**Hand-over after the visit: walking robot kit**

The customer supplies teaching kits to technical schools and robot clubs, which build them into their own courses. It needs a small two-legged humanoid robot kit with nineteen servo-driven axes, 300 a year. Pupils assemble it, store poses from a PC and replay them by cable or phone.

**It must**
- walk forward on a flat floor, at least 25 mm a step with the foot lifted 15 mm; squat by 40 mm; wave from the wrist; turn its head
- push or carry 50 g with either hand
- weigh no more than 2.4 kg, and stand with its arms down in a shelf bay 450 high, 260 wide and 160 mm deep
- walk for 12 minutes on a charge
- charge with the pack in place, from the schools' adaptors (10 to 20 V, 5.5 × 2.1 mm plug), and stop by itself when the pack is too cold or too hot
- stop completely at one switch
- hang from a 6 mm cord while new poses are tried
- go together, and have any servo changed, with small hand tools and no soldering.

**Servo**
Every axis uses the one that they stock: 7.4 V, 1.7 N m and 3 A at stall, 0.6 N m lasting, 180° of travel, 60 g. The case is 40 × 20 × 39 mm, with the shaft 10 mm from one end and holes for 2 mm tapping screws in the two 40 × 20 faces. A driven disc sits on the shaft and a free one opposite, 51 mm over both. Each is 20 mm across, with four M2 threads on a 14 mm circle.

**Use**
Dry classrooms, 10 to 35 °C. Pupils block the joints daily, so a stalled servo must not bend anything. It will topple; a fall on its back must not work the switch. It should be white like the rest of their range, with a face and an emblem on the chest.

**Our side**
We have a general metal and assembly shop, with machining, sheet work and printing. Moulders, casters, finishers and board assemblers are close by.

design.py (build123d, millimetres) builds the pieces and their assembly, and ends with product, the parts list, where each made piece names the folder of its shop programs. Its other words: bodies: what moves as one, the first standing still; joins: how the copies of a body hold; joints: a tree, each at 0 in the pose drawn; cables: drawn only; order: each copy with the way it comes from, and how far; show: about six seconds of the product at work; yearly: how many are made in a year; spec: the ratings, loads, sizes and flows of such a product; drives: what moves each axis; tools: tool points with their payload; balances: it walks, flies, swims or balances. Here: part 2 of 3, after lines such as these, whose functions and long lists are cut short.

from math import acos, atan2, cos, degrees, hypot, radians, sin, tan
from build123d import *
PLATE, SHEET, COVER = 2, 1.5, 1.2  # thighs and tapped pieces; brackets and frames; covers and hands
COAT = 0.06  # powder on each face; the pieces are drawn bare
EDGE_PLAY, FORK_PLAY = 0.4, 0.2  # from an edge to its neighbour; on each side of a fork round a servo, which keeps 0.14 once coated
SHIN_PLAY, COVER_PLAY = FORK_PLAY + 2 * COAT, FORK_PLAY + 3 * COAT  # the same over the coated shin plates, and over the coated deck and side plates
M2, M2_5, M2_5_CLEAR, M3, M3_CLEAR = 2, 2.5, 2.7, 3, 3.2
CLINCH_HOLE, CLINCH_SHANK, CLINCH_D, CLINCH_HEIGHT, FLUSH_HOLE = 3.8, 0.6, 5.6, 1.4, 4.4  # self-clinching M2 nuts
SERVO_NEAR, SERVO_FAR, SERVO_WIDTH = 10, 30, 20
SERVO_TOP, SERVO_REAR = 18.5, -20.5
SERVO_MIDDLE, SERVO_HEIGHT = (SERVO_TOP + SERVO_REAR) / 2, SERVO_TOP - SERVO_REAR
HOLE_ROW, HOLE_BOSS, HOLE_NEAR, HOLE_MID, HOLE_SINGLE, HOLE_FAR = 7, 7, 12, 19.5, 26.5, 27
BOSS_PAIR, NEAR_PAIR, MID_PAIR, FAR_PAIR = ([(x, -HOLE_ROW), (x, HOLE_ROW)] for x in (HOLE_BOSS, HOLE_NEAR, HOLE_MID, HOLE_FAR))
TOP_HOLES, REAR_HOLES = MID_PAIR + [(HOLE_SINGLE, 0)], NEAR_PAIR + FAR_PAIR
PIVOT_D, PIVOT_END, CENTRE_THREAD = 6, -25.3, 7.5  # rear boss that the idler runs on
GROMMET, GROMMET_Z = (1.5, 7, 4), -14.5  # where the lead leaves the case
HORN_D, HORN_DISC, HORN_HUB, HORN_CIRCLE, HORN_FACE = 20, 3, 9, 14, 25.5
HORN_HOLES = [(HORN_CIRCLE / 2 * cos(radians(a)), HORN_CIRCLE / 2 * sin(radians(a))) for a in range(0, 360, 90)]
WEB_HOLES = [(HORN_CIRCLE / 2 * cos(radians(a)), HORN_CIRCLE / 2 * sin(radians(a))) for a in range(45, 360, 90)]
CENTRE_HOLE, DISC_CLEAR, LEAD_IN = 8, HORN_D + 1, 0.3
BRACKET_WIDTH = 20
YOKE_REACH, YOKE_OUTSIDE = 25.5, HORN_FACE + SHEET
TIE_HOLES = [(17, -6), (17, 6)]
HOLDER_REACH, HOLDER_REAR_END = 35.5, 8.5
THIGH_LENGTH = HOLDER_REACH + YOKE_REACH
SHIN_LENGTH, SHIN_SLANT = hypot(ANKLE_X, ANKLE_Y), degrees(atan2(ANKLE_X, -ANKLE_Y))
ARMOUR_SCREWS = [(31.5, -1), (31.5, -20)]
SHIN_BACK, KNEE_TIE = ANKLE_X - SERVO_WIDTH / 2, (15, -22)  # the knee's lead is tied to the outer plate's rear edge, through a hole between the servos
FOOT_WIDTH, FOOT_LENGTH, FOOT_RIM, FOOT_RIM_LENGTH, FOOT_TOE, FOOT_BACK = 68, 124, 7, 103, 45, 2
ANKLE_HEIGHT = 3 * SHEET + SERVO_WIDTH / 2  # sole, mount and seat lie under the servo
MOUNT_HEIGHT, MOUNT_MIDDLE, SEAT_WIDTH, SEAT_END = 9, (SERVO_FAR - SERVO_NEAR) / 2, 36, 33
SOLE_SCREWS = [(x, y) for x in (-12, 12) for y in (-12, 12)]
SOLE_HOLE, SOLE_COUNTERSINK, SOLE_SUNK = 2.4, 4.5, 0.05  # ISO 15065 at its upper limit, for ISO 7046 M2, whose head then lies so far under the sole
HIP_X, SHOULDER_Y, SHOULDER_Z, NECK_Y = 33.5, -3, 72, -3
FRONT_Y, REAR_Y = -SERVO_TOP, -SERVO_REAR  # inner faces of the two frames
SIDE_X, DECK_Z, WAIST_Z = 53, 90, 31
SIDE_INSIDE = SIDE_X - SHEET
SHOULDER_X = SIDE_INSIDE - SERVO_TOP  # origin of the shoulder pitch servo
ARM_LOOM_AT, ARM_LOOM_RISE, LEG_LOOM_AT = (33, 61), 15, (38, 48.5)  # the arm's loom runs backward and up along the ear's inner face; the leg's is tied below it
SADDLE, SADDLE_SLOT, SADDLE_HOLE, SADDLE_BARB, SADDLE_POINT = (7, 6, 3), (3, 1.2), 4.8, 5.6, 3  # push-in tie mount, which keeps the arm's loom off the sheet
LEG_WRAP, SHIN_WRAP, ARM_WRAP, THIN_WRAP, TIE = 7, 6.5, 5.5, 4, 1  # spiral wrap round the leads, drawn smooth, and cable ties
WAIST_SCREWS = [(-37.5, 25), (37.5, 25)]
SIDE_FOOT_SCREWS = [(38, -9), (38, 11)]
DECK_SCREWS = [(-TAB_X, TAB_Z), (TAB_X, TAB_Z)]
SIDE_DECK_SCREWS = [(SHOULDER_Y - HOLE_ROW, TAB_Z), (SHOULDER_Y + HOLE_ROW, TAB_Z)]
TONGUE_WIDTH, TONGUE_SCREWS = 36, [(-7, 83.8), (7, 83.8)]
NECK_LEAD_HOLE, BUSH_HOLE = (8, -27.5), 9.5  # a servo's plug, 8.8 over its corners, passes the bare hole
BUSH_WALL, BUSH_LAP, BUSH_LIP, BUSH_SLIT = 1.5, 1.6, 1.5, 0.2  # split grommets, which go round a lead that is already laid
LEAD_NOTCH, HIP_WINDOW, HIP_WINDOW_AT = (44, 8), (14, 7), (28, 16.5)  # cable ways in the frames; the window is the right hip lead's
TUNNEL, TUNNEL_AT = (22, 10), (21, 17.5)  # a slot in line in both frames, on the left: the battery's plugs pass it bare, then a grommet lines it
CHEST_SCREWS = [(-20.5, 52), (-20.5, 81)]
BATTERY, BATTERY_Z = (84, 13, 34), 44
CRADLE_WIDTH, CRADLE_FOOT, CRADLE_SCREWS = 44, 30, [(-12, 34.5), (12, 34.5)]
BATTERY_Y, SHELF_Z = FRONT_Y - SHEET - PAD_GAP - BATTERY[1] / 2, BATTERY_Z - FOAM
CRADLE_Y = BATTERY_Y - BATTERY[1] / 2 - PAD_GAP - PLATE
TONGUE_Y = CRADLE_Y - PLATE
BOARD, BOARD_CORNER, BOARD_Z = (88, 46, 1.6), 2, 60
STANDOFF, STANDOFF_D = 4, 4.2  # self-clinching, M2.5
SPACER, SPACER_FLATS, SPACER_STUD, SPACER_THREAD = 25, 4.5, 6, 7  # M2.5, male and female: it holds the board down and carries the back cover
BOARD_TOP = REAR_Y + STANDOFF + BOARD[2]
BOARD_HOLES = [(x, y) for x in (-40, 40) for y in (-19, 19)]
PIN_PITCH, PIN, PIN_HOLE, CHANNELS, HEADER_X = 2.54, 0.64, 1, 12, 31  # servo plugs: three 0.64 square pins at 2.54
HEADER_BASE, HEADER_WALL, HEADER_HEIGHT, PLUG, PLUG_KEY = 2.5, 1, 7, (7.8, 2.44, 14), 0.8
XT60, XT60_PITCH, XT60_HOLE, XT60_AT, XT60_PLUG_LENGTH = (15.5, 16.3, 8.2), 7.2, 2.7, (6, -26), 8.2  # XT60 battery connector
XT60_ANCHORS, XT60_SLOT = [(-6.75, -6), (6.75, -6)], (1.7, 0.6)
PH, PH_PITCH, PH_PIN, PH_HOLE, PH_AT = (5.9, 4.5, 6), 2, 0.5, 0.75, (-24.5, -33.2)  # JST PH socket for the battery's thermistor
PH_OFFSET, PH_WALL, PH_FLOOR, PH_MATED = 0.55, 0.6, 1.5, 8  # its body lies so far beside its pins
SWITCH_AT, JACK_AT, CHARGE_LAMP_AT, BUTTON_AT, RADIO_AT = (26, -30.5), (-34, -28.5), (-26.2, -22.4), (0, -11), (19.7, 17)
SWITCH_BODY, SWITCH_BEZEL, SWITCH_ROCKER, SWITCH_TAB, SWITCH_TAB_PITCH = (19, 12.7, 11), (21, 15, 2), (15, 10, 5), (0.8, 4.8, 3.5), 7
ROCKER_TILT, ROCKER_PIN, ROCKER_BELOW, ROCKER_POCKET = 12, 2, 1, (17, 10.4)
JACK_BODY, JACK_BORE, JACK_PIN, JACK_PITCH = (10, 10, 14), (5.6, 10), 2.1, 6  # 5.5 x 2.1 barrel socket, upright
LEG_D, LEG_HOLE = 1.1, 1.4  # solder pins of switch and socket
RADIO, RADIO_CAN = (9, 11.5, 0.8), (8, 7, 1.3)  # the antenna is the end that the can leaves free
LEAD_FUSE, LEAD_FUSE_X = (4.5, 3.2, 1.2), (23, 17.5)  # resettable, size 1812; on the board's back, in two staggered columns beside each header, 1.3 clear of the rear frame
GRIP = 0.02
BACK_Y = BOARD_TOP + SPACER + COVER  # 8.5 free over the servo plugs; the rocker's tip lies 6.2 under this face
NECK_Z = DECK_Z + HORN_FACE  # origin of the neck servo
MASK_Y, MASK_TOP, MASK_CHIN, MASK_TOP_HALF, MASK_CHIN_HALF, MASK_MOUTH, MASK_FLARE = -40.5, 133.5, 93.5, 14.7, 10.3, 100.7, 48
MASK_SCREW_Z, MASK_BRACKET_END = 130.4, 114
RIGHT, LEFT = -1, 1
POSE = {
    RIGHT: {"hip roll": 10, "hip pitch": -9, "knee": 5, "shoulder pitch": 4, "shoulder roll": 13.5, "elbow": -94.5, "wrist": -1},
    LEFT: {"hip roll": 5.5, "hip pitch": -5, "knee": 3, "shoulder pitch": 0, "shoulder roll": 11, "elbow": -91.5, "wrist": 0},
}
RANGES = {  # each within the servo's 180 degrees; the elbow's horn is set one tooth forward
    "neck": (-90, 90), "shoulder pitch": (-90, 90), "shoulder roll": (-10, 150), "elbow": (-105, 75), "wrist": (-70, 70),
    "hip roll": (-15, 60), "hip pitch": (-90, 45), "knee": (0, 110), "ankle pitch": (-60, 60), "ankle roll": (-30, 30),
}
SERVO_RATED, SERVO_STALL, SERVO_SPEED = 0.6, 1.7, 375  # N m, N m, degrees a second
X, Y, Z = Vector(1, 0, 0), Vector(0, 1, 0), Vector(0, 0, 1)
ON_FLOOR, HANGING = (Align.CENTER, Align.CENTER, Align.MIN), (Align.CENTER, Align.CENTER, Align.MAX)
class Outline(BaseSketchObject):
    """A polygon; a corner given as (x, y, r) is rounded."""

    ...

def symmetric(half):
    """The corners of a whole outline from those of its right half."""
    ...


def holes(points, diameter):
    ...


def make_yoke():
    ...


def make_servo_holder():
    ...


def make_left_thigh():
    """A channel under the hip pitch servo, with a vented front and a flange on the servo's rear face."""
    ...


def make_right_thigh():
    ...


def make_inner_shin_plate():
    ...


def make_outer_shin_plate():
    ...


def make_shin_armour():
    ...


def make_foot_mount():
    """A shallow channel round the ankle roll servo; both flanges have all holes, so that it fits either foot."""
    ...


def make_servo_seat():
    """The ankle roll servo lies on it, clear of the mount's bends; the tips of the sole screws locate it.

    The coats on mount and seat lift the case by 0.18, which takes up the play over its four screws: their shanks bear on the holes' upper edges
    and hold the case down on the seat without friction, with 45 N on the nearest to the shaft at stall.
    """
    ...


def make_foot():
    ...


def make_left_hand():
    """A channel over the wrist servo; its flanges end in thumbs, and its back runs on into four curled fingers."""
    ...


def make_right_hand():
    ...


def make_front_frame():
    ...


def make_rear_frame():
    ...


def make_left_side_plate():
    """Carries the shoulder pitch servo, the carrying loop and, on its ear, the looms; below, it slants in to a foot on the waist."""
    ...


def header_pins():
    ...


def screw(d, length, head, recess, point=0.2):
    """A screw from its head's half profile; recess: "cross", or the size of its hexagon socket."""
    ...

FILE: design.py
def make_sole_screw():
    return screw(M2, 4, [(1, -1.2), (1.9, -0.3), (1.9, 0)], "cross")


def nut(across, height, bore):
    with BuildPart() as part:
        with BuildSketch():
            RegularPolygon(across / 2, 6, major_radius=False)
            holes([(0, 0)], bore)
        extrude(amount=height)
    return part.part


def make_nut():
    return nut(4, 1.6, M2)


def make_clinch_nut():
    with BuildPart() as clinch:
        Cylinder(CLINCH_D / 2, CLINCH_HEIGHT, align=ON_FLOOR)
        Cylinder(CLINCH_HOLE / 2, CLINCH_SHANK, align=HANGING)
        Hole(M2 / 2)
    return clinch.part


def make_flush_nut():
    """Its hexagon head, which sinks into the sheet, is left off."""
    with BuildPart() as flush:
        Cylinder(FLUSH_HOLE / 2, SHEET, align=HANGING)
        Hole(M2 / 2)
    return flush.part


def make_standoff():
    with BuildPart() as standoff:
        Cylinder(STANDOFF_D / 2, STANDOFF, align=ON_FLOOR)
        Hole(M2_5 / 2)
    return standoff.part


def make_spacer():
    with BuildPart() as spacer:
        with BuildSketch():
            RegularPolygon(SPACER_FLATS / 2, 6, major_radius=False)
        extrude(amount=SPACER)
        Cylinder(M2_5 / 2, SPACER_STUD, align=HANGING)
        chamfer(spacer.edges().group_by(Axis.Z)[0], LEAD_IN)
        with Locations((0, 0, SPACER)):
            Cylinder(M2_5 / 2, SPACER_THREAD, align=HANGING, mode=Mode.SUBTRACT)
    return spacer.part


def split_grommet(length, width, sheet):
    """For a round or slotted hole in a sheet that lies from z = 0 up; it is slit at one end."""
    def outline(more):
        with BuildSketch() as shape:
            Circle(width / 2 + more) if length == width else SlotOverall(length + 2 * more, width + 2 * more)
        return shape.sketch

    with BuildPart() as bush:
        extrude(Plane.XY.offset(-BUSH_LIP) * outline(BUSH_LAP), sheet + 2 * BUSH_LIP)
        extrude(outline(-BUSH_WALL), sheet + BUSH_LIP, both=True, mode=Mode.SUBTRACT)
        fillet(bush.edges().group_by(Axis.Z)[0] + bush.edges().group_by(Axis.Z)[-1], 0.6)
        extrude(outline(2 * BUSH_LAP) - outline(0), sheet, mode=Mode.SUBTRACT)
        Box(length, BUSH_SLIT, 2 * (sheet + BUSH_LIP), align=(Align.MAX, Align.CENTER, Align.CENTER), mode=Mode.SUBTRACT)
    return bush.part


def make_grommet():
    return split_grommet(BUSH_HOLE, BUSH_HOLE, PLATE)


def make_battery_grommet():
    return split_grommet(*TUNNEL, SHEET)


def make_tie_mount():
    """A saddle with a slot for the tie, on a split arrowhead that snaps through the sheet under z = 0. The loom runs along x."""
    stem, catch = SADDLE_HOLE / 2 - 2 * COAT, -SHEET - 2 * COAT
    with BuildPart() as mount:
        with BuildSketch(Plane.XZ):
            Outline((0, 0), (stem, 0), (stem, catch), (SADDLE_BARB / 2, catch), (stem / 2, catch - SADDLE_POINT), (0, catch - SADDLE_POINT))
        revolve(axis=Axis.Z)
        Box(stem, 2 * SADDLE_BARB, 2 * SADDLE_BARB, align=HANGING, mode=Mode.SUBTRACT)
        Box(*SADDLE, align=ON_FLOOR)
        with Locations((0, 0, SADDLE[2] / 2)):
            Box(SADDLE_SLOT[0], SADDLE[1], SADDLE_SLOT[1], mode=Mode.SUBTRACT)
    return mount.part


def make_battery():
    with BuildPart() as battery:
        Box(*BATTERY, align=ON_FLOOR)
        fillet(battery.edges(), 1.5)
    return battery.part


def make_servo_header():
    """A shrouded block of three-pin channels; a slot at each takes the plug's key."""
    inside = (PLUG[0] + 0.2, CHANNELS * PIN_PITCH + 0.1)
    with BuildPart() as header:
        Box(inside[0] + 2 * HEADER_WALL, inside[1] + 2 * HEADER_WALL, HEADER_HEIGHT, align=ON_FLOOR)
        with BuildSketch(Plane.XY.offset(HEADER_BASE)):
            Rectangle(*inside)
            with Locations((inside[0] / 2, 0)), GridLocations(0, PIN_PITCH, 1, CHANNELS):
                Rectangle(2 * HEADER_WALL, PLUG_KEY + 0.2)
        extrude(amount=HEADER_HEIGHT, mode=Mode.SUBTRACT)
        with BuildSketch(Plane.XY.offset(-BOARD[2] - 1)):
            with Locations(*header_pins()):
                Rectangle(PIN, PIN)
        extrude(amount=BOARD[2] + 1 + HEADER_BASE + 6)
    return header.part


def make_servo_plug():
    with BuildPart() as plug:
        with BuildSketch():
            Rectangle(*PLUG[:2])
            with Locations((PLUG[0] / 2, 0)):
                Rectangle(2 * PLUG_KEY, PLUG_KEY)
        extrude(amount=PLUG[2])
        chamfer(plug.edges().group_by(Axis.Z)[0], LEAD_IN)
        with GridLocations(PIN_PITCH, 0, 3, 1):
            Box(PIN - 2 * GRIP, PIN - 2 * GRIP, 7, align=ON_FLOOR, mode=Mode.SUBTRACT)
    return plug.part


def xt60_nose(play):
    """The keyed section of an XT60 plug: square at plus, clipped at minus."""
    half_width, half_height = XT60[0] / 2 - 0.9 + play, XT60[2] / 2 - 0.9 + play
    with BuildSketch(Plane((0, -XT60[1], XT60[2] / 2), x_dir=X, z_dir=-Y)) as nose:
        Outline((half_width, -half_height, 2.5), (half_width, half_height, 2.5), (-half_width, half_height), (-half_width, -half_height))
    return nose.sketch


def make_battery_socket():
    with BuildPart() as socket:
        with Locations((0, 2)):
            Box(XT60[0], XT60[1] + 2, XT60[2], align=(Align.CENTER, Align.MAX, Align.MIN))
        extrude(xt60_nose(0), -8, mode=Mode.SUBTRACT)
        with GridLocations(XT60_PITCH, 0, 2, 1):
            Cylinder(XT60_HOLE / 2 - 0.15, BOARD[2] + 1, align=HANGING)
        with Locations(*XT60_ANCHORS):
            Box(XT60_SLOT[1] - 0.2, XT60_SLOT[0] - XT60_SLOT[1], BOARD[2] + 1, align=HANGING)
    return socket.part


def make_battery_plug():
    with BuildPart() as plug:
        with Locations((0, -XT60[1])):
            Box(XT60[0], XT60_PLUG_LENGTH, XT60[2], align=(Align.CENTER, Align.MAX, Align.MIN))
        extrude(xt60_nose(GRIP), -7.8)
    return plug.part


def ph_nose(play):
    """The keyed section of a JST PH plug: a rib on one long side."""
    with BuildSketch() as nose:
        with Locations((0, -PH_OFFSET)):
            Rectangle(PH[0] - 2 * PH_WALL - 2 * play, PH[1] - 2 * PH_WALL - 2 * play)
            Rectangle(PH_PITCH - 2 * play, PH[1] / 2, align=(Align.CENTER, Align.MIN))
    return nose.sketch


def make_thermistor_socket():
    with BuildPart() as socket:
        with Locations((0, -PH_OFFSET)):
            Box(*PH, align=ON_FLOOR)
        extrude(Plane.XY.offset(PH_FLOOR) * ph_nose(0), PH[2], mode=Mode.SUBTRACT)
        with Locations((0, 0, -BOARD[2] - 1)), GridLocations(PH_PITCH, 0, 2, 1):
            Box(PH_PIN, PH_PIN, BOARD[2] + PH[2], align=ON_FLOOR)
    return socket.part


def make_thermistor_plug():
    with BuildPart() as plug:
        extrude(Plane.XY.offset(PH_FLOOR) * ph_nose(0.05), PH_MATED - PH_FLOOR)
        chamfer(plug.edges().group_by(Axis.Z)[0], LEAD_IN)
        with Locations((0, -PH_OFFSET, PH_MATED)):
            Box(*PH[:2], 1, align=HANGING)
        with GridLocations(PH_PITCH, 0, 2, 1):
            Box(PH_PIN - 2 * GRIP, PH_PIN - 2 * GRIP, PH[2], align=ON_FLOOR, mode=Mode.SUBTRACT)
    return plug.part


def make_switch():
    """Its contacts and detent stay undrawn."""
    floor = ROCKER_BELOW * cos(radians(ROCKER_TILT)) + SWITCH_ROCKER[0] / 2 * sin(radians(ROCKER_TILT))
    with BuildPart() as switch:
        Box(*SWITCH_BODY, align=HANGING)
        Box(*SWITCH_BEZEL, align=ON_FLOOR)
        with Locations((0, 0, -floor)):
            Box(*ROCKER_POCKET, floor + SWITCH_BEZEL[2], align=ON_FLOOR, mode=Mode.SUBTRACT)
        Cylinder(ROCKER_PIN / 2 + 0.05, SWITCH_ROCKER[1] + ROCKER_PIN + 0.1, rotation=(90, 0, 0), mode=Mode.SUBTRACT)
        with Locations((0, 0, -SWITCH_BODY[2])), GridLocations(SWITCH_TAB_PITCH, 0, 2, 1):
            Box(*SWITCH_TAB, align=HANGING)
        with Locations((0, 0, -SWITCH_BODY[2] - SWITCH_TAB[2])), GridLocations(SWITCH_TAB_PITCH, 0, 2, 1):
            Box(SWITCH_TAB[0], SWITCH_TAB[0], BOARD[2] + 1, align=HANGING)
    return switch.part


def make_switch_rocker():
    half, width, height = SWITCH_ROCKER[0] / 2, *SWITCH_ROCKER[1:]
    with BuildPart() as rocker:
        with BuildSketch(Plane.XZ):
            Outline(*symmetric([(half, -ROCKER_BELOW), (half, height - ROCKER_BELOW), (0, height - 2 * ROCKER_BELOW)]))
        extrude(amount=width / 2, both=True)
        Cylinder(ROCKER_PIN / 2, width + ROCKER_PIN, rotation=(90, 0, 0))
    return rocker.part


def make_jack():
    with BuildPart() as jack:
        Box(*JACK_BODY, align=ON_FLOOR)
        fillet(jack.edges().filter_by(Axis.Z), 1)
        with BuildSketch(Plane.XY.offset(JACK_BODY[2])):
            Circle(JACK_BORE[0] / 2)
            Circle(JACK_PIN / 2, mode=Mode.SUBTRACT)
        extrude(amount=-JACK_BORE[1], mode=Mode.SUBTRACT)
        with GridLocations(0, JACK_PITCH, 1, 2):
            Cylinder(LEG_D / 2, BOARD[2] + 1, align=HANGING)
    return jack.part


def make_radio():
    with BuildPart() as radio:
        Box(*RADIO, align=ON_FLOOR)
        with Locations((0, (RADIO_CAN[1] - RADIO[1]) / 2 + 0.5, RADIO[2])):
            Box(*RADIO_CAN, align=ON_FLOOR)
    return radio.part


def make_lead_fuse():
    with BuildPart() as fuse:
        Box(*LEAD_FUSE, align=HANGING)
    return fuse.part


# ---------------------------------------------------------------- links in the pose

SIDE_NAMES = {RIGHT: "right", LEFT: "left"}


def down(link, length):
    return link * Pos(0, 0, -length)


def leg_links(torso, side, lean=0):
    """Hip, thigh, shin, ankle and foot, each with its origin on the axis above it; the sole is level."""
    pose = POSE[side]
    angles = {"ankle pitch": -pose["hip pitch"] - pose["knee"], "ankle roll": side * lean - pose["hip roll"]}
    hip = torso * Pos(side * HIP_X, 0, 0) * Rot(Y=-side * pose["hip roll"])
    thigh = down(hip, 2 * YOKE_REACH) * Rot(X=pose["hip pitch"])
    shin = down(thigh, THIGH_LENGTH) * Rot(X=pose["knee"])
    ankle = down(shin, SHIN_LENGTH) * Rot(X=angles["ankle pitch"])
    foot = down(ankle, 2 * YOKE_REACH) * Rot(Y=-side * angles["ankle roll"])
    return {"hip": hip, "thigh": thigh, "shin": shin, "ankle": ankle, "foot": foot}, angles


def arm_links(torso, side):
    pose = POSE[side]
    shoulder = torso * Pos(side * (SHOULDER_X + HORN_FACE + YOKE_REACH), SHOULDER_Y, SHOULDER_Z) * Rot(X=pose["shoulder pitch"])
    upper_arm = shoulder * Rot(Y=-side * pose["shoulder roll"])
    forearm = down(upper_arm, 2 * HOLDER_REACH) * Rot(X=pose["elbow"])
    hand = down(forearm, 2 * YOKE_REACH) * Rot(Y=-side * pose["wrist"])
    return {"shoulder": shoulder, "upper arm": upper_arm, "forearm": forearm, "hand": hand}


def point(frame, at=(0, 0, 0)):
    return (frame * Pos(*at)).position


def heading(frame, way):
    return point(frame, way) - frame.position


def rounded(vector):
    return [round(value, 4) for value in vector]


def seat(link, shaft, along, at=(0, 0, 0)):
    """The frame of a servo or bracket on a link."""
    return link * Plane(at, x_dir=along, z_dir=shaft).location


stride = leg_links(Location(), LEFT)[0]["foot"].position - leg_links(Location(), RIGHT)[0]["foot"].position
LEAN = degrees(atan2(stride.Z, stride.X))
HIP_HEIGHT = ANKLE_HEIGHT - leg_links(Rot(Y=LEAN), LEFT)[0]["foot"].position.Z
TORSO = Pos(0, 0, HIP_HEIGHT) * Rot(Y=LEAN)
links = {"torso": TORSO, "head": TORSO}
for side, side_name in SIDE_NAMES.items():
    leg, ankle_angles = leg_links(TORSO, side, LEAN)
    POSE[side].update(ankle_angles)
    links.update({f"{side_name} {name}": frame for name, frame in (leg | arm_links(TORSO, side)).items()})


# ---------------------------------------------------------------- copies, joints and the order of assembly

places, bodies = {}, {name: [] for name in (*links, "rocker")}
joints, drives, joins, servos = [], [], [], {}
FLIP, ARM_LOOM_WAY = Rot(X=180), Y.rotate(Axis.X, ARM_LOOM_RISE)


def fit(piece, body, at):
    """Places a copy and gives its name."""
    places.setdefault(piece, []).append(at)
    bodies[body].append(f"{piece}-{len(places[piece])}")
    return bodies[body][-1]


def names(piece):
    return [f"{piece}-{k}" for k in range(1, len(places[piece]) + 1)]


def put(copies, frame=None, way=Z, travel=40):
    step = {"put": [copies] if isinstance(copies, str) else copies}
    return step | {"from": rounded(heading(frame, way)), "travel": travel} if frame else step


def group(name, steps, frame=None, way=Z, travel=60):
    """Built aside, then put on as one."""
    return [{"group": name, "steps": steps}, put("@" + name, frame, way, travel)]


def fasten(piece, body, face, points, travel=10):
    """Screws or nuts on a face, whose z looks out of the work."""
    return put([fit(piece, body, face * Pos(x, y)) for x, y in points], face, Z, travel)


class Servo:
    """One driven axis. The case is on one body; output, horn and idler turn with the other, in the frame of its bracket."""

    def __init__(self, joint, side, case_body, frame, horn_body, bracket, axis, case_moves=True):
        self.name = f"{SIDE_NAMES[side]} {joint}" if side else joint
        self.case_body, self.frame, self.horn_body, self.bracket = case_body, frame, horn_body, bracket
        self.unit = [fit("Servo case", case_body, frame), fit("Servo output", horn_body, bracket)]
        on, moves = (horn_body, case_body) if case_moves else (case_body, horn_body)
        now = POSE[side][joint] if side else 0
        joints.append({"name": self.name, "type": "hinge", "on": on, "moves": moves, "at": rounded(frame.position), "axis": rounded(heading(links[moves], axis)),
                       "range": [round(limit - now, 1) for limit in RANGES[joint]]})
        if joint == "hip roll":  # the arm is raised out of the way first, and the other leg is spread
            joints[-1]["after"] = {f"{SIDE_NAMES[side]} shoulder roll": 60, f"{SIDE_NAMES[-side]} hip roll": 10}
        if joint == "shoulder roll":  # the arm swings inward only when it is raised in front of the chest
            joints[-1]["after"] = {f"{SIDE_NAMES[side]} shoulder pitch": -80}
        drives.append({"joint": self.name, "by": self.unit, "rated": SERVO_RATED, "peak": SERVO_STALL, "speed": SERVO_SPEED})
        servos[self.name] = self

    def top_screws(self, thickness=SHEET, pattern=TOP_HOLES):
        return fasten("Case screw", self.case_body, self.frame * Pos(0, 0, SERVO_TOP + thickness), pattern)

    def rear_screws(self, thickness=SHEET, pattern=REAR_HOLES):
        return fasten("Case screw", self.case_body, self.frame * Pos(0, 0, SERVO_REAR - thickness) * FLIP, [(x, -y) for x, y in pattern])

    def horn(self):
        return put(fit("Horn", self.horn_body, self.bracket), self.frame, Z, 8)

    def horn_screw(self):
        return fasten("Horn screw", self.horn_body, self.bracket * Pos(0, 0, HORN_FACE), [(0, 0)])

    def idler(self, body=None):
        return put(fit("Idler", body or self.horn_body, self.bracket), self.frame, -Z, 8)

    def idler_screw(self):
        return fasten("Idler screw", self.case_body, self.frame * Pos(0, 0, PIVOT_END) * FLIP, [(0, 0)])

    def discs(self):
        return [self.horn(), self.idler()]

    def web_screws(self, piece="Screw", thickness=SHEET):
        """A plate lies on the horn."""
        return [fasten(piece, self.horn_body, self.bracket * Pos(0, 0, HORN_FACE + thickness), HORN_HOLES), self.horn_screw()]

    def cheek_screws(self):
        """Both cheeks of the yoke."""
        return [*self.web_screws(), fasten("Screw", self.horn_body, self.bracket * FLIP * Pos(0, 0, YOKE_OUTSIDE), HORN_HOLES), self.idler_screw()]


def clinched(piece, body, at, *faces, nut="Clinch nut"):
    """A sheet piece with its self-clinching nuts. A face is (frame, points), its z looking out of the sheet where the nuts go in."""
    sheet = fit(piece, body, at)
    steps = [fasten(nut, body, face, points, 4) for face, points in faces]
    joins.extend([copy, sheet, "press"] for step in steps for copy in step["put"])
    return sheet, [put(sheet), *steps]


def web_to_web(body, first, frame, reach, second, second_frame, bolt="Bolt", thickness=SHEET):
    """Two brackets bolted back to back: heads in the first, nuts in the second."""
    heads = seat(frame, -X, Y, (reach - SHEET, 0, 0))
    nuts = seat(frame, X, heading(frame.inverse() * second_frame, Z), (reach + thickness, 0, 0))
    return [put(fit(first, body, frame)), put(fit(second, body, second_frame), frame, X, 10), fasten(bolt, body, heads, WEB_HOLES), fasten("Nut", body, nuts, WEB_HOLES, 6)]


def crossed_yokes(upper, lower):
    return web_to_web(upper.horn_body, "Yoke", upper.bracket, YOKE_REACH, "Yoke", lower.bracket)


def build_leg(side):
    """Gives the hip roll servo, and the steps that build the leg from the foot up."""
    name = SIDE_NAMES[side]
    hip, thigh, shin, ankle, foot = (f"{name} {link}" for link in ("hip", "thigh", "shin", "ankle", "foot"))
    out = side * X
    knee_way, ankle_way = (way.rotate(Axis.X, SHIN_SLANT) for way in (-Y, Z))
    hip_roll = Servo("hip roll", side, "torso", seat(TORSO, -Y, -out, (side * HIP_X, 0, 0)), hip, seat(links[hip], -Y, -Z), -side * Y, case_moves=False)
    hip_pitch = Servo("hip pitch", side, thigh, seat(links[thigh], out, -Z), hip, seat(down(links[hip], 2 * YOKE_REACH), out, Z), X)
    knee = Servo("knee", side, shin, seat(links[shin], -out, knee_way), thigh, seat(down(links[thigh], THIGH_LENGTH), -out, Z), X)
    ankle_pitch = Servo("ankle pitch", side, shin, seat(down(links[shin], SHIN_LENGTH), -out, ankle_way), ankle, seat(links[ankle], -out, -Z), X, case_moves=False)
    ankle_roll = Servo("ankle roll", side, foot, seat(links[foot], -Y, out), ankle, seat(down(links[ankle], 2 * YOKE_REACH), -Y, Z), -side * Y)

    sole = links[foot] * Pos(side * MOUNT_MIDDLE, -SERVO_MIDDLE, -ANKLE_HEIGHT)
    low_row = -side * HOLE_ROW
    foot_steps = [
        put(fit("Foot", foot, sole * Pos(0, FOOT_BACK))),
        *group(*clinched("Foot mount", foot, seat(sole, Z, out, (-side * MOUNT_MIDDLE, 0, SHEET)), (sole * Pos(0, 0, 2 * SHEET), SOLE_SCREWS), nut="Flush nut"), sole, Z, 10),
        fasten("Sole screw", foot, sole * Pos(0, 0, SOLE_SUNK) * FLIP, SOLE_SCREWS),
        put(fit("Servo seat", foot, seat(sole, Z, out, (-side * MOUNT_MIDDLE, 0, 2 * SHEET))), sole, Z, 10),
        put(ankle_roll.unit, sole, Z, 15),
        ankle_roll.top_screws(SHEET + FORK_PLAY, [(HOLE_BOSS, low_row), (HOLE_MID, low_row)]),
        ankle_roll.rear_screws(SHEET + FORK_PLAY, [(HOLE_NEAR, low_row), (HOLE_FAR, low_row)]),
        *ankle_roll.discs(),
    ]

    middle = seat(links[shin], -X, knee_way, out * -SERVO_MIDDLE)  # midway between the shin plates
    plate_at = {way: middle * Pos(0, 0, way * (SERVO_HEIGHT + PLATE) / 2 - PLATE / 2) for way in (-1, 1)}
    tab = SERVO_HEIGHT / 2 + PLATE + SHIN_PLAY + COVER
    shin_steps = [
        put(fit("Outer shin plate", shin, plate_at[-side])),
        put(knee.unit, knee.frame, Z, 10), put(ankle_pitch.unit, knee.frame, Z, 10),
        knee.rear_screws(PLATE), ankle_pitch.rear_screws(PLATE),
        put(fit("Inner shin plate", shin, plate_at[side]), knee.frame, Z, 10),
        knee.top_screws(PLATE, BOSS_PAIR + TOP_HOLES), ankle_pitch.top_screws(PLATE, BOSS_PAIR + TOP_HOLES),
        put(fit("Shin armour", shin, middle), middle, X, 40),
        fasten("Screw", shin, middle * Pos(0, 0, tab), ARMOUR_SCREWS),
        fasten("Screw", shin, middle * FLIP * Pos(0, 0, tab), [(x, -y) for x, y in ARMOUR_SCREWS]),
        *knee.discs(), *ankle_pitch.discs(),
    ]

    thigh_steps = [
        *web_to_web(thigh, "Yoke", knee.bracket, YOKE_REACH, f"{name.title()} thigh", hip_pitch.frame, "Long bolt", PLATE),
        put(hip_pitch.unit, hip_pitch.frame, Z, 50), hip_pitch.rear_screws(PLATE), *hip_pitch.discs(),
    ]

    return hip_roll, [
        *foot_steps,
        *group(ankle, crossed_yokes(ankle_pitch, ankle_roll), ankle_roll.bracket, X, 30), *ankle_roll.cheek_screws(),
        *group(shin, shin_steps, ankle_pitch.bracket, -X, 30), *ankle_pitch.cheek_screws(),
        *group(thigh, thigh_steps, knee.bracket, X, 30), *knee.cheek_screws(),
        *group(hip, crossed_yokes(hip_roll, hip_pitch), hip_pitch.bracket, X, 30), *hip_pitch.cheek_screws(),
    ]


def build_arm(side):
    """Gives the steps that build the side of the torso, and those that hang the arm on it."""
    name = SIDE_NAMES[side]
    shoulder, upper_arm, forearm, hand = (f"{name} {link}" for link in ("shoulder", "upper arm", "forearm", "hand"))
    out = side * X
    pitch = Servo("shoulder pitch", side, "torso", seat(TORSO, out, -Z, (side * SHOULDER_X, SHOULDER_Y, SHOULDER_Z)),
                  shoulder, seat(links[shoulder], out, Y + Z, out * -(YOKE_REACH + HORN_FACE)), X, case_moves=False)
    roll = Servo("shoulder roll", side, upper_arm, seat(links[upper_arm], -Y, -Z), shoulder, seat(links[shoulder], -Y, -out), -side * Y)
    elbow = Servo("elbow", side, upper_arm, seat(down(links[upper_arm], 2 * HOLDER_REACH), out, Z), forearm, seat(links[forearm], out, -Z), X, case_moves=False)
    wrist = Servo("wrist", side, hand, seat(links[hand], -Y, -Z), forearm, seat(down(links[forearm], 2 * YOKE_REACH), -Y, Z), -side * Y)

    _, side_steps = clinched(f"{name.title()} side plate", "torso", TORSO, (seat(TORSO, Z, X, (0, 0, WAIST_Z + SHEET)), [(side * x, y) for x, y in SIDE_FOOT_SCREWS]),
                             (seat(TORSO, -out, -side * Y, (side * SIDE_INSIDE, 0, 0)), [(-side * y, z) for y, z in CHEST_SCREWS]))
    side_steps += [put(pitch.unit, pitch.frame, -Z, 10), pitch.top_screws(pattern=MID_PAIR + FAR_PAIR), pitch.horn()]
    hand_steps = [put(wrist.unit), put(fit(f"{name.title()} hand", hand, wrist.frame), wrist.frame, X, 30),
                  wrist.top_screws(COVER + FORK_PLAY), wrist.rear_screws(COVER + FORK_PLAY), *wrist.discs()]
    arm_steps = web_to_web(upper_arm, "Servo holder", roll.frame, HOLDER_REACH, "Servo holder", elbow.frame)
    for servo in (roll, elbow):
        arm_steps += [put(servo.unit, servo.frame, -X, 30), servo.top_screws(SHEET + FORK_PLAY), servo.rear_screws(SHEET + FORK_PLAY), *servo.discs()]
    arm_steps += [*group(forearm, crossed_yokes(elbow, wrist), elbow.bracket, X, 30), *elbow.cheek_screws(),
                  *group(hand, hand_steps, wrist.bracket, -X, 30), *wrist.cheek_screws()]
    return side_steps, [
        put(fit("Tie mount", "torso", seat(TORSO, -out, ARM_LOOM_WAY, (side * SIDE_INSIDE, *ARM_LOOM_AT))), TORSO, -out, 6),
        put(fit("Yoke", shoulder, roll.bracket), pitch.frame, Z, 10), *pitch.web_screws(),
        *group(f"{name} arm", arm_steps, roll.bracket, -X, 40), *roll.cheek_screws(),
    ]


def across(y, way):
    """A face of the torso that looks forward (-1) or backward (1), with x to the right as seen from outside, and y up."""
    return seat(TORSO, way * Y, -way * X, (0, y, 0))


def flank_screws(piece, x, points):
    return [fasten(piece, "torso", seat(TORSO, side * X, side * Y, (side * x, 0, 0)), [(side * y, z) for y, z in points]) for side in (RIGHT, LEFT)]


hip_rolls, leg_steps = zip(*[build_leg(side) for side in SIDE_NAMES])
side_steps, arm_steps = zip(*[build_arm(side) for side in SIDE_NAMES])
neck = Servo("neck", 0, "head", seat(TORSO, -Z, -Y, (0, NECK_Y, NECK_Z)), "torso", seat(TORSO, -Z, X + Y, (0, NECK_Y, NECK_Z)), Z)
FRONT, REAR, BACK = across(FRONT_Y - SHEET, -1), across(REAR_Y + SHEET, 1), across(BACK_Y, 1)
CONTROLLER = REAR * Pos(0, BOARD_Z, STANDOFF - SHEET)
COMPONENTS = CONTROLLER * Pos(0, 0, BOARD[2])
HEADERS = {side: COMPONENTS * Pos(-side * HEADER_X, 0) * Rot(Z=90 + 90 * side) for side in SIDE_NAMES}
SOCKET, SWITCH = COMPONENTS * Pos(*XT60_AT), COMPONENTS * Pos(*SWITCH_AT, SWITCH_BODY[2] + SWITCH_TAB[2]) * Rot(Z=90)
PH_SOCKET = COMPONENTS * Pos(*PH_AT)
CHANNEL = {"hip roll": 2, "hip pitch": 3, "knee": 4, "ankle pitch": 5, "ankle roll": 6, "wrist": 7, "elbow": 8, "shoulder roll": 9, "neck": 10, "shoulder pitch": 11}  # from below
CHANNEL_Y = {joint: (row - (CHANNELS - 1) / 2) * PIN_PITCH for joint, row in CHANNEL.items()}
PLUGS = [(side, joint) for side in SIDE_NAMES for joint in CHANNEL if (side, joint) != (RIGHT, "neck")]

# Every M2 screw and nut is set with a drop of low-strength threadlocker, which is not listed as a join
_, order = clinched("Waist", "torso", TORSO, (across(FRONT_Y + SHEET, 1), WAIST_SCREWS), (across(REAR_Y - SHEET, -1), WAIST_SCREWS))
for name, steps in zip(SIDE_NAMES.values(), side_steps):
    order += group(f"{name} side", steps, TORSO, Z, 20)

order += [
    fasten("Bolt", "torso", seat(TORSO, -Z, -X, (0, 0, WAIST_Z - SHEET)), symmetric(SIDE_FOOT_SCREWS)),
    *group("rear", [
        put(fit("Rear frame", "torso", REAR * Pos(0, 0, -SHEET))),
        put([fit("Standoff", "torso", CONTROLLER * Pos(x, y, -STANDOFF)) for x, y in BOARD_HOLES], TORSO, -Y, 10),
    ], TORSO, Y, 15),
    fasten("Bolt", "torso", REAR, WAIST_SCREWS),
    *[step for servo in hip_rolls for step in (put(servo.unit, TORSO, -Y, 50), servo.rear_screws())],
    *group(*clinched("Front frame", "torso", FRONT * Pos(0, 0, -SHEET), (across(FRONT_Y, 1), CRADLE_SCREWS)), TORSO, -Y, 15), fasten("Bolt", "torso", FRONT, WAIST_SCREWS),
    *[step for servo in hip_rolls for step in (servo.top_screws(pattern=BOSS_PAIR + TOP_HOLES), *servo.discs())],
    fasten("Battery pad", "torso", FRONT, [(0, BATTERY_Z + BATTERY[2] / 2)]),
    *group("battery", [
        put(fit("Battery holder", "torso", TORSO)),
        fasten("Battery pad", "torso", across(CRADLE_Y + PLATE, 1), [(0, BATTERY_Z + BATTERY[2] / 2)], 30),
        put(fit("Shelf pad", "torso", TORSO * Pos(0, (CRADLE_Y + FRONT_Y - SHEET) / 2, SHELF_Z)), TORSO, Y, 30),
        put(fit("Battery", "torso", TORSO * Pos(0, BATTERY_Y, BATTERY_Z)), TORSO, Y, 30),
    ], TORSO, -Y, 30),
    fasten("Bolt", "torso", FRONT * Pos(0, 0, PLATE), CRADLE_SCREWS),
    # The battery's two plugs are pushed through both bare frames, and the left hip's through the rear one; then the split grommets go round their wires
    *[put(fit("Battery grommet", "torso", seat(TORSO, way * Y, X, (TUNNEL_AT[0], y, TUNNEL_AT[1]))), TORSO, way * Y, 6) for y, way in ((FRONT_Y, -1), (REAR_Y, 1))],
    *group("deck", [
        put(fit("Deck", "torso", TORSO)),
        *group("neck", [put(neck.unit), neck.horn()], TORSO, Z, 10), *neck.web_screws("Bolt", PLATE),
        # The neck's plug goes through the bare deck; then the split grommet goes round its lead, from below
        put(fit("Grommet", "torso", TORSO * Pos(*NECK_LEAD_HOLE, DECK_Z - PLATE)), TORSO, -Z, 6),
    ], TORSO, Z, 30),
    fasten("Screw", "torso", FRONT, DECK_SCREWS), fasten("Screw", "torso", REAR, DECK_SCREWS),
    fasten("Screw", "torso", across(TONGUE_Y, -1), TONGUE_SCREWS), *flank_screws("Screw", SIDE_X, SIDE_DECK_SCREWS),
    *group(*clinched("Mask bracket", "head", neck.frame, (across(MASK_Y + COVER + SHEET, 1), [(0, MASK_SCREW_Z)])), TORSO, Z, 30), neck.rear_screws(),
    neck.idler("head"), neck.idler_screw(),  # this idler carries nothing and is free to spin; it is counted with the head
    put(fit("Mask", "head", TORSO), TORSO, -Y, 20), fasten("Bolt", "head", across(MASK_Y, -1), [(0, MASK_SCREW_Z)]),
]
for name, servo, steps in zip(SIDE_NAMES.values(), hip_rolls, leg_steps):
    order += [*group(f"{name} leg", steps, servo.bracket, X, 30), *servo.cheek_screws()]
order += [
    *group("controller", [
        put(fit("Controller", "torso", CONTROLLER)),
        put([fit("Lead fuse", "torso", CONTROLLER * Pos(-side * LEAD_FUSE_X[CHANNEL[joint] % 2], CHANNEL_Y[joint])) for side, joint in PLUGS], CONTROLLER, -Z, 10),
        put(fit("Radio", "torso", COMPONENTS * Pos(*RADIO_AT)), CONTROLLER, Z, 10),
        put([fit("Servo header", "torso", at) for at in HEADERS.values()] + [fit("Battery socket", "torso", SOCKET), fit("Charge socket", "torso", COMPONENTS * Pos(*JACK_AT))], CONTROLLER, Z, 10),
        put(fit("Thermistor socket", "torso", PH_SOCKET), CONTROLLER, Z, 10),
        put([fit("Power switch", "torso", SWITCH), fit("Switch rocker", "rocker", SWITCH * Rot(Y=ROCKER_TILT))], CONTROLLER, Z, 10),
    ], TORSO, Y, 20),
    fasten("Spacer", "torso", COMPONENTS, BOARD_HOLES),
    # The chest is shut before the arms hang beside its screws; in service an arm is swung back by 90 degrees to free them
    put(fit("Chest cover", "torso", TORSO), TORSO, -Y, 35), *flank_screws("Bolt", SIDE_X + COVER_PLAY + COVER, CHEST_SCREWS),
    *arm_steps[0], *arm_steps[1],
    *[put(fit("Servo plug", "torso", HEADERS[side] * Pos(0, -side * CHANNEL_Y[joint], HEADER_BASE)), TORSO, Y, 16) for side, joint in PLUGS],
    put(fit("Thermistor plug", "torso", PH_SOCKET), TORSO, Y, 8),
    put(fit("Back cover", "torso", TORSO), TORSO, Y, 45), fasten("Cover screw", "torso", BACK * Pos(0, BOARD_Z), BOARD_HOLES),
    # The battery's plug goes in last, from below, and comes out again with both covers on
    put(fit("Battery plug", "torso", SOCKET), TORSO, -Z, 9),
]
joints.append({"name": "power switch", "type": "hinge", "on": "torso", "moves": "rocker", "at": rounded(SWITCH.position), "axis": rounded(heading(SWITCH, Y)),
               "range": [-2 * ROCKER_TILT, 0], "holds_by": ["Switch rocker-1", "Power switch-1"]})
joins += [
    ["Battery pad-1", "Front frame-1", "glue"], ["Battery pad-2", "Battery holder-1", "glue"], ["Shelf pad-1", "Battery holder-1", "glue"],
    *[[standoff, "Rear frame-1", "press"] for standoff in names("Standoff")],
    ["Grommet-1", "Deck-1", "snap"], ["Battery grommet-1", "Front frame-1", "snap"], ["Battery grommet-2", "Rear frame-1", "snap"],
    ["Tie mount-1", "Right side plate-1", "snap"], ["Tie mount-2", "Left side plate-1", "snap"],
    *[[copy, "Controller-1", "solder"] for piece in ("Servo header", "Battery socket", "Thermistor socket", "Charge socket", "Power switch", "Radio", "Lead fuse") for copy in names(piece)],
    ["Battery plug-1", "Battery socket-1", "press"], ["Thermistor plug-1", "Thermistor socket-1", "press"],
    *[[plug, "Servo header-1" if side == RIGHT else "Servo header-2", "press"] for plug, (side, _) in zip(names("Servo plug"), PLUGS)],
]


# ---------------------------------------------------------------- cables
# Supply rails
#   Battery, 7.4 V (8.4 full), 67 A: protection board of 60 A, two 12 AWG wires, XT60 plug (60 A peak), J1 of the controller.
#   Servo rails, 7.4 V, about 5 A together in walking and 57 A with all nineteen stalled, in two banks that the power switch turns on by their gates:
#     right, 9 servos, 27 A at stall: 30 A blade fuse F1, MOSFETs Q1 and Q2 of 60 A each, header J5;
#     left and neck, 10 servos, 30 A at stall: 30 A blade fuse F2, MOSFETs Q3 and Q4, header J6.
#   Logic, 3.3 V, 75 mA and 110 more while the buzzer sounds: from the battery by its own resettable fuse F3, power switch SW1, a diode and 100 uF, regulator U2.
#     It outlives a blown bank. The power switch is the stop: it cuts every drive, without the processor.
#   Charge, from an adaptor of 10 to 20 V: socket J3, a diode against a reversed plug, suppressor D7 and a damping electrolytic, charger U4 (1 A, ends at 8.4 V),
#     resettable fuse F4, battery. The pack's thermistor reaches U4 by two 28 AWG wires and J4, and stops the charge outside 3 to 46 C; lamp D6 shows charging.
# A motion is started over the Bluetooth radio A1, by the run button SW2, or over USB. Switch, socket, button and radio are soldered to the board and have no leads.
# Each servo holds its motor, driver and potentiometer, and has one flat three-core 22 AWG lead (ground, 7.4 V, pulse; 3 A at stall) to its
# own plug: the right limbs on J5, the left limbs and the neck on J6, in the rows of CHANNEL. There are no brakes, fans or other sensors.
# Between its bank and its plug each lead has a resettable fuse of its own, F5 to F23, which holds 1.5 A and trips at 3 A.

LEAD, POWER_WIRE, SENSOR_WIRE = 1.3, 4, 1
LEAD_BEND, PLUG_BEND, POWER_BEND = 4.5, 5.5, 13  # over its plug a lead bends on edge, so that the inner core has three diameters
LEAD_TURN = SERVO_NEAR + GROMMET[0] + LEAD_BEND  # so near its shaft a lead has turned aside; a yoke leaves a radius of 22 free
BUNDLE = (33, 3)  # where the leg's bundle runs: outward and back from the leg's middle
BROWN, RED, ORANGE, BLACK = "#3a1d12 rubber", "#8e1b14 rubber", "#d2701e rubber", "black rubber"
cables = []


def cable(d, finish, *stations):
    """Stations are (body, point) or (body, point, direction); a direction left out follows the arc through the neighbours."""
    through = []
    for k, (body, at, *way) in enumerate(stations):
        if not way:
            before = at - stations[k - 1][1] if k else stations[1][1] - at
            after = stations[k + 1][1] - at if k + 1 < len(stations) else before
            way = [before.normalized() * after.length + after.normalized() * before.length]
        through.append([body, rounded(at), rounded(way[0].normalized())])
    cables.append({"d": d, "finish": finish, "through": through})


def on(link, side, at, way=None):
    """A station on a link of that side, with x outward."""
    body, (x, y, z) = link if link in links else f"{SIDE_NAMES[side]} {link}", at
    station = body, point(links[body], (side * x, y, z))
    if way is None:
        return station
    x, y, z = way
    return station + (heading(links[body], (side * x, y, z)),)


def grommet(servo, shift=0):
    return servo.case_body, point(servo.frame, (-SERVO_NEAR - GROMMET[0], shift, GROMMET_Z)), heading(servo.frame, -X)


def into_plug(side, joint, approach, shift=0):
    """The lead's last bend, coming from further out (1) or from the middle (-1)."""
    top, z = BOARD_TOP + HEADER_BASE + PLUG[2], BOARD_Z + CHANNEL_Y[joint]
    return [on("torso", side, (HEADER_X + approach * PLUG_BEND, top + PLUG_BEND - approach * shift, z), (-approach, 0, 0)), on("torso", side, (HEADER_X + shift, top, z), (0, -1, 0))]


def beside(stations, x, y):
    """The same way, shifted within the bundle."""
    return [(body, at + Vector(x, y, 0), *way) for body, at, *way in stations]


def tie(link, side, origin, v, *ring):
    """A cable tie in the plane of x and v. Each point of its ring is (x, along v, heading in degrees)."""
    cable(TIE, BLACK, *[on(link, side, origin + X * a + v * b, X * cos(radians(turn)) + v * sin(radians(turn))) for a, b, turn in ring + ring[:1]])


def arc(side, start, way, toward, radius, angle):
    """Stations on the torso along a bend that leaves its start in one direction and curves toward the other."""
    turns = [(cos(radians(a)), sin(radians(a))) for a in range(0, angle + 1, 30)]
    return [on("torso", side, start + (toward * (1 - c) + way * s) * radius, way * c + toward * s) for c, s in turns]


def wire_knee(side):
    # The thigh's yoke sweeps the whole back of the knee. So the wrapped lead turns down inside the fork, is tied to the outer shin plate, and leaves below the sweep
    def slanted(x, ahead, up):
        return Vector(x, -ahead, up).rotate(Axis.X, SHIN_SLANT)

    (hole, height), plate, radius = KNEE_TIE, PLATE / 2 - SERVO_REAR, (THIN_WRAP + TIE) / 2
    edge, half = SHIN_BACK - THIN_WRAP / 2, (PLATE + TIE) / 2
    tie("shin", side, slanted(plate, 0, height), slanted(0, 1, 0), (half, hole - 0.5, 160), (-half, hole - 0.5, 200), (-radius - TIE, edge, 270), (0, edge - radius, 0), (radius + TIE, edge, 90))
    return [on("shin", side, slanted(-GROMMET_Z, -LEAD_TURN, -LEAD_BEND), slanted(0, 0, -1)), *[on("shin", side, slanted(*at)) for at in ((11, -9, -14), (9, 2, -22))],
            on("shin", side, slanted(plate, edge, height), slanted(2, 0, 1))]


def wire_leg(side):
    """The bundle runs up the outside of the leg, tied to three yokes, and is tied again to the side plate's ear, where its wrap ends."""
    name, (x, y), rear, (hole, hole_y) = SIDE_NAMES[side], BUNDLE, -GROMMET_Z, TIE_HOLES[1]
    ear_x, (ear_y, ear_z), radius = SIDE_INSIDE - LEG_WRAP / 2, LEG_LOOM_AT, (LEG_WRAP + TIE) / 2
    ties = {"ankle": -hole, "thigh": hole - THIGH_LENGTH, "hip": hole - 2 * YOKE_REACH}
    run = [on("ankle", side, (x, y, ties["ankle"])), on("shin", side, (x, y + 4, -48)), on("shin", side, (x - 1, y + 1, -16)), on("thigh", side, (x, y, ties["thigh"])),
           on("thigh", side, (x, y - 1, -12)), on("hip", side, (x, y, ties["hip"])), on("hip", side, (x - 5, y + 15, -16)),
           on("torso", side, (57, 41, -8)), on("torso", side, (51, 47, 5)), *[on("torso", side, (ear_x, ear_y, z), (0, 0, 1)) for z in (ear_z - 12, ear_z + TIE)]]
    foot = [on("foot", side, at) for at in ((-17, rear + 5, 0.5), (-13, 32, 4), (2, 35, 12))] + [on("ankle", side, (x - 4, y + 16, -31))]
    knee = wire_knee(side)
    cable(THIN_WRAP, BLACK, *foot, run[0])
    cable(THIN_WRAP, BLACK, *knee, run[2])
    cable(SHIN_WRAP, BLACK, *run[:4])
    cable(LEG_WRAP, BLACK, *run[3:])
    for link, z in ties.items():  # through both small holes of the yoke's outer cheek
        tie(link, side, Z * z, Y, (HORN_FACE, -hole_y, 350), (YOKE_OUTSIDE, -hole_y, 20), (x + radius * 0.6, y - radius * 0.8, 40), (x + radius, y, 90), (x, y + radius, 180), (YOKE_OUTSIDE, hole_y, 185),
            (HORN_FACE, hole_y, 190), *[(HORN_FACE - TIE * 0.6, v, 270) for v in (hole_y - 1.5, 1.5 - hole_y)])
    tie("torso", side, Vector(0, ear_y, ear_z), Y, (SIDE_X, -radius, 180), (ear_x, -radius, 180), (ear_x - radius, 0, 90), (ear_x, radius, 0), (SIDE_X, radius, 0), (SIDE_X + TIE, 0, 270))
    starts = {
        "ankle roll": (foot, 0, (1, 1)),
        "ankle pitch": ([on("ankle", side, at) for at in ((rear + 1, 10, -15), (rear + 7, 16, -10), (x - 3, 13, 0))], 1, (-1, 1)),
        "knee": (knee, 2, (-1, -1)),
        "hip pitch": ([on("thigh", side, (-rear, LEAD_BEND, LEAD_TURN), (0, 1, 0)), *[on("thigh", side, at) for at in ((-11, 14, 10), (0, 18, 0), (16, 17, -12), (28, 9, -20))]], 4, (1, -1)),
    }
    for joint, (start, first, shift) in starts.items():
        cable(LEAD, BROWN, grommet(servos[f"{name} {joint}"]), *start, *beside(run[first:], *shift), *into_plug(side, joint, 1))
    # the hip roll servo's lead turns back over its case, passes the rear frame, and joins the bundle under the board's edge
    lead_x, lead_z = HIP_WINDOW_AT
    over = [on("torso", side, (HIP_X + LEAD_TURN, 11.3, 3.2), (0, -1, 1)), *[on("torso", side, at) for at in ((47.5, 5, 12), (39, 5, lead_z), (31, 11, lead_z))],
            *[on("torso", side, (lead_x, y, lead_z), (0, 1, 0)) for y in (REAR_Y - BUSH_LIP, REAR_Y + SHEET + BUSH_LIP)]]
    cable(THIN_WRAP, BLACK, *over)
    cable(LEAD, RED, grommet(servos[f"{name} hip roll"]), *over, on("torso", side, (36, 32, lead_z)), on("torso", side, (45, 37, 24)), *run[-2:], on("torso", side, (45, 44, 55)), *into_plug(side, "hip roll", 1))


def wire_arm(side):
    """The loom is tied to the upper arm and inside the side plate's ear. Between the two it hangs in a free arch behind the shoulder's yoke,
    and it leaves the torso backward, nearer the middle than any part of the arm swings."""
    name, rear, elbow_turn = SIDE_NAMES[side], -GROMMET_Z, 2 * HOLDER_REACH + LEAD_TURN
    mount, radius = Vector(SIDE_INSIDE - SADDLE[2] - ARM_WRAP / 2, *ARM_LOOM_AT), (ARM_WRAP + TIE) / 2
    wrist = [on("forearm", side, at) for at in ((-6, rear + 0.5, -33.5), (-14.5, 20, -33), (-16, 32, -30), (-13, 30, -21))] + [on("forearm", side, (-12, 31, -9), (0, 0.6, 1))]
    elbow = [on("upper arm", side, at) for at in ((15, 26, -61), (22, 24, -50), (25, 26, -33))]
    fork = on("upper arm", side, (15, 36, -17), (-2, 1, 1))
    arch = [on("upper arm", side, (12, 38, -2)), on("upper arm", side, (8, 45, 12)), on("shoulder", side, (-10, 59, 17)), on("torso", side, (50, 55, 73)),
            *[on("torso", side, mount + ARM_LOOM_WAY * along, -ARM_LOOM_WAY) for along in (SADDLE[0] / 2, -TIE)]]
    # The yoke sweeps over the roll servo's outlet. So its lead turns inward inside the fork, and leaves below the sweep, tied to the holder's rear cheek
    half, cheek, tie_z, wrap = BRACKET_WIDTH / 2, FORK_PLAY - SERVO_REAR, -SERVO_FAR - 1.3 * TIE, (THIN_WRAP + TIE) / 2
    tied = Vector(-half - THIN_WRAP / 2, cheek - SHEET / 2, tie_z)
    shoulder = [on("upper arm", side, (-5.5, rear, 17), -X), on("upper arm", side, (-15.5, 13, 5), (0, -0.15, -1)), on("upper arm", side, (-14, 12, -19)),
                on("upper arm", side, tied, (0, 4, -3)), *[on("upper arm", side, at) for at in ((-12, 36, -33), (-4, 45, -23), (6, 42, -17))]]
    inside, outside = cheek - TIE / 2, cheek + SHEET + TIE / 2
    tie("upper arm", side, Z * tie_z, Y, (2 - half, inside, 0), (half, inside, 0), (half, outside, 180), (-half, outside, 175), (tied.X - wrap, tied.Y, 270), (tied.X, tied.Y - wrap - TIE, 0))
    slot = (ARM_WRAP + SADDLE[2]) / 2
    tie("torso", side, mount, X.cross(ARM_LOOM_WAY), (slot, -radius + 1, 90), (slot, radius - 1, 90), (slot - 1, radius + 0.3, 180), (0, radius, 180), (-radius, 0, 270), (0, -radius, 0), (slot - 1, -radius - 0.3, 0))
    cable(THIN_WRAP, BLACK, *wrist, elbow[0])
    cable(THIN_WRAP, BLACK, grommet(servos[f"{name} shoulder roll"]), *shoulder, (*fork[:2], -fork[2]))
    cable(ARM_WRAP, BLACK, *elbow, fork)
    cable(ARM_WRAP, BLACK, fork[:2], *arch)
    ways = {"wrist": wrist + elbow, "elbow": [on("upper arm", side, (-rear, LEAD_BEND, -elbow_turn), Y), *[on("upper arm", side, at) for at in ((-10, 14, -81), (0, 17, -68))]] + elbow, "shoulder roll": shoulder}
    turn = arc(side, mount - ARM_LOOM_WAY * TIE, -ARM_LOOM_WAY, (-X).rotate(Axis((0, 0, 0), ARM_LOOM_WAY), -60), LEAD_BEND, 180)
    for (joint, way), shift in zip(ways.items(), (LEAD, 0, -LEAD)):
        cable(LEAD, RED, grommet(servos[f"{name} {joint}"]), *way, *beside([on("upper arm", side, (14, 37, -14)), *arch[:-1], *turn], side * shift, 0),
              on("torso", side, (41.5, 42, BOARD_Z + CHANNEL_Y[joint] - 6), (0, 1, 1)), *into_plug(side, joint, 1))
    x = SHOULDER_X + GROMMET_Z
    cable(LEAD, RED, grommet(servos[f"{name} shoulder pitch"]), on("torso", side, (x + 0.7, SHOULDER_Y + LEAD_BEND, DECK_Z - PLATE), (0, 1, 0)),
          on("torso", side, (x + 1, 12, 86.5)), on("torso", side, (x, 26, 85.5), (0, 1, -0.1)),
          on("torso", side, (x + 1, 41, 79)), *into_plug(side, "shoulder pitch", -1))


for side in SIDE_NAMES:
    wire_leg(side)
    wire_arm(side)

# The neck's lead: down the back of the head, forward under the chin, through the deck and between the shoulders
(hole_x, hole_y), under_deck = NECK_LEAD_HOLE, DECK_Z - PLATE
cable(ARM_WRAP, BLACK, on("head", 1, (0, 13.5, 122), (0, 0, -1)), on("head", 1, (0, 13.5, 98), (0, 0, -1)))
for finish, shift in ((BROWN, -LEAD), (RED, 0), (ORANGE, LEAD)):
    cable(LEAD, finish, grommet(neck, -shift), on("head", 1, (shift, 13.5, 124), (0, 0, -1)), on("head", 1, (shift, 13.5, 98), (0, 0, -1)), on("head", 1, (6 + shift, 13.5 + shift, 92.5), (1, 0, 0)),
          on("head", 1, (16 + shift, 5 + shift, 92)), on("torso", 1, (18 + shift, -10, 92.5)), on("torso", 1, (hole_x + shift, hole_y + LEAD_BEND, DECK_Z + LEAD_BEND), (0, -1, 0)),
          *[on("torso", 1, (hole_x + shift, hole_y, z), (0, 0, -1)) for z in (DECK_Z, under_deck)],
          on("torso", 1, (hole_x + shift, hole_y + LEAD_BEND, under_deck - LEAD_BEND), (0, 1, 0)), on("torso", 1, (hole_x + shift, 26, 85.5), (0, 1, 0)), on("torso", 1, (13 + shift, 41, 76)), *into_plug(LEFT, "neck", -1, shift))


def tunnel(d, x):
    """A wire's way through both battery grommets; between them it is tied down on the left hip servo."""
    front, rear = [on("torso", LEFT, (x, y, TUNNEL_Z), Y) for y in (TUNNEL_MOUTH, REAR_Y + SHEET + BUSH_LIP)]
    return [front, on("torso", LEFT, (x, -SERVO_MIDDLE, (SERVO_WIDTH + d) / 2), Y), rear]


# The battery's wires slant down beside its holder into the tunnel. Behind it they hang in a free loop, which keeps its radius as the plug is pulled down
TUNNEL_Z, TUNNEL_MOUTH, WIRE_SLANT, WIRE_LOOP_Y = HIP_WINDOW_AT[1], FRONT_Y - SHEET - BUSH_LIP, 17, 44
slant = Z.rotate(Axis.Y, WIRE_SLANT)
for finish, pole, x in ((RED, 1, 19.5), (BLACK, -1, 23.5)):
    mouth, hang = Vector(x, TUNNEL_MOUTH, TUNNEL_Z), Vector(x, WIRE_LOOP_Y, TUNNEL_Z - POWER_BEND)
    start = mouth + slant * ((BATTERY_Z - TUNNEL_Z) / slant.Z) - 10 * Y
    plug_end = Vector(pole * XT60_PITCH / 2 - XT60_AT[0], BOARD_TOP + XT60[2] / 2, BOARD_Z + XT60_AT[1] - XT60[1] - XT60_PLUG_LENGTH)
    span = Vector(plug_end.X, plug_end.Y, hang.Z) - hang
    cable(POWER_WIRE, finish, on("torso", LEFT, start, -slant), *arc(LEFT, mouth + (slant - Y) * POWER_BEND, -slant, Y, POWER_BEND, 60), *tunnel(POWER_WIRE, x),
          *arc(LEFT, hang + (Z - Y) * POWER_BEND, Y, -Z, POWER_BEND, 60), *arc(LEFT, hang, -Z, span.normalized(), span.length / 2, 180), on("torso", LEFT, plug_end, Z))
for pole, x in ((1, 15.5), (-1, 16.7)):
    plug_end = point(PH_SOCKET, (pole * PH_PITCH / 2, 0, PH_MATED))
    cable(SENSOR_WIRE, BLACK, on("torso", LEFT, (x + 9, -26, BATTERY_Z), -Z), *[on("torso", LEFT, at) for at in ((x + 7, -26, 33), (x + 1, -27, 21))], *tunnel(SENSOR_WIRE, x),
          on("torso", LEFT, (x - 1, 35, 22), (0, 1, 0.5)), on("torso", LEFT, (x + 3.5, 41, 26), X), ("torso", plug_end, heading(TORSO, -Y)))
# The tie that holds all four wires on the servo's case, and takes their pull
near, far, top = HIP_X + SERVO_NEAR + TIE / 2, HIP_X - SERVO_FAR - TIE / 2, (SERVO_WIDTH + TIE) / 2
tie("torso", LEFT, -SERVO_MIDDLE * Y, Z, (far + 2, -top, 0), (near - 2, -top, 0), (near, 2 - top, 90), (near, top - 2, 90), (near - 2, top, 170), (24, top + POWER_WIRE, 170), (19, top + POWER_WIRE, 190),
    (far + 2, top, 190), (far, top - 2, 270), (far, 2 - top, 270))


# ---------------------------------------------------------------- show

def move(seconds, **angles):
    values = {}
    for key, angle in angles.items():
        name = key.replace("_", " ")
        for side, side_name in SIDE_NAMES.items():
            joint = name.removeprefix(side_name + " ")
            if joint in POSE[side]:
                values[f"{side_name} {joint}"] = round(angle - POSE[side][joint], 1)
        if name == "neck":
            values[name] = angle
    return {"move": values, "seconds": seconds}


def legs(ankles, over=0, raised=Vector(), lean=0):
    """The ten leg angles that keep both soles level, with the weight over that side's foot or between both. The other foot may be raised, and the torso lean to the left."""
    middle = ankles[over] - over * WEIGHT_INSET * X if over else (ankles[RIGHT] + ankles[LEFT]) / 2
    torso, angles = Pos(middle.X, middle.Y - WEIGHT_AHEAD, STEP_HEIGHT if over else CROUCH_HEIGHT) * Rot(Y=lean), {}
    for side, name in SIDE_NAMES.items():
        reach = point((torso * Pos(side * HIP_X, 0, 0)).inverse(), ankles[side] + raised * (side != over))
        roll, drop = degrees(atan2(side * reach.X, -reach.Z)), hypot(reach.X, reach.Z) - 4 * YOKE_REACH
        knee = acos((drop ** 2 + reach.Y ** 2 - THIGH_LENGTH ** 2 - SHIN_LENGTH ** 2) / (2 * THIGH_LENGTH * SHIN_LENGTH))
        pitch = degrees(atan2(reach.Y, drop) - atan2(SHIN_LENGTH * sin(knee), THIGH_LENGTH + SHIN_LENGTH * cos(knee)))
        angles |= {f"{name}_hip_roll": roll, f"{name}_hip_pitch": pitch, f"{name}_knee": degrees(knee),
                   f"{name}_ankle_pitch": -pitch - degrees(knee), f"{name}_ankle_roll": side * lean - roll}
    return angles


def stepping(ankles, over):
    """From a crouch the torso leans out over one foot, with that arm stretched out as a counterweight; the other foot is lifted and set down a stride ahead."""
    standing, free, lean = SIDE_NAMES[over], SIDE_NAMES[-over], over * STEP_LEAN
    arms = {f"{standing}_shoulder_pitch": 0, f"{standing}_shoulder_roll": 105, f"{standing}_elbow": 0, f"{standing}_wrist": 0,
            f"{free}_shoulder_pitch": -40, f"{free}_shoulder_roll": 3, f"{free}_elbow": -90, f"{free}_wrist": -45}
    return [
        move(0.7, **legs(ankles), shoulder_pitch=-20, shoulder_roll=50, elbow=-45, neck=0),
        move(0.9, **legs(ankles, over, SAG * Z, lean), **arms, neck=30 * over),
        move(0.5, **legs(ankles, over, STEP_LIFT * Z - STRIDE / 2 * Y, lean)),
        move(0.4, **legs(ankles, over, SAG * Z - STRIDE * Y, lean)),
    ]


STRIDE, STEP_LIFT, SAG = 30, 20, 3  # the free foot's side sinks so much as the servos give
CROUCH_HEIGHT, STEP_HEIGHT, STEP_LEAN, WAVE_LEAN, WEIGHT_INSET, WEIGHT_AHEAD = 215, 206, 17, 10, 3, 14
ankles, show = {side: links[f"{name} foot"].position for side, name in SIDE_NAMES.items()}, []
for side in SIDE_NAMES:
    show += stepping(ankles, side)
    ankles[-side] -= STRIDE * Y
show += [
    move(0.9, **legs(ankles, lean=WAVE_LEAN), shoulder_pitch=0, left_shoulder_roll=20, left_elbow=-60, right_shoulder_roll=135, right_elbow=0, wrist=45, neck=-55),
    move(0.6, **legs(ankles, lean=-WAVE_LEAN), wrist=-45), move(0.6, **legs(ankles, lean=WAVE_LEAN), wrist=45),
    {"move": {drive["joint"]: 0 for drive in drives}, "seconds": 0.9},
]

if __name__ == "__main__":
    def copies(piece, shape):
        return [at * shape for at in places[piece]]

    assembly = Compound(children=[
        *copies("Yoke", make_yoke()),  # Yoke
        *copies("Servo holder", make_servo_holder()),  # Servo holder
        *copies("Left thigh", make_left_thigh()),  # Left thigh
        *copies("Right thigh", make_right_thigh()),  # Right thigh
        *copies("Inner shin plate", make_inner_shin_plate()),  # Inner shin plate
        *copies("Outer shin plate", make_outer_shin_plate()),  # Outer shin plate
        *copies("Shin armour", make_shin_armour()),  # Shin armour
        *copies("Foot mount", make_foot_mount()),  # Foot mount
        *copies("Servo seat", make_servo_seat()),  # Servo seat
        *copies("Foot", make_foot()),  # Foot
        *copies("Left hand", make_left_hand()),  # Left hand
        *copies("Right hand", make_right_hand()),  # Right hand
        *copies("Front frame", make_front_frame()),  # Front frame
        *copies("Rear frame", make_rear_frame()),  # Rear frame
        *copies("Left side plate", make_left_side_plate()),  # Left side plate
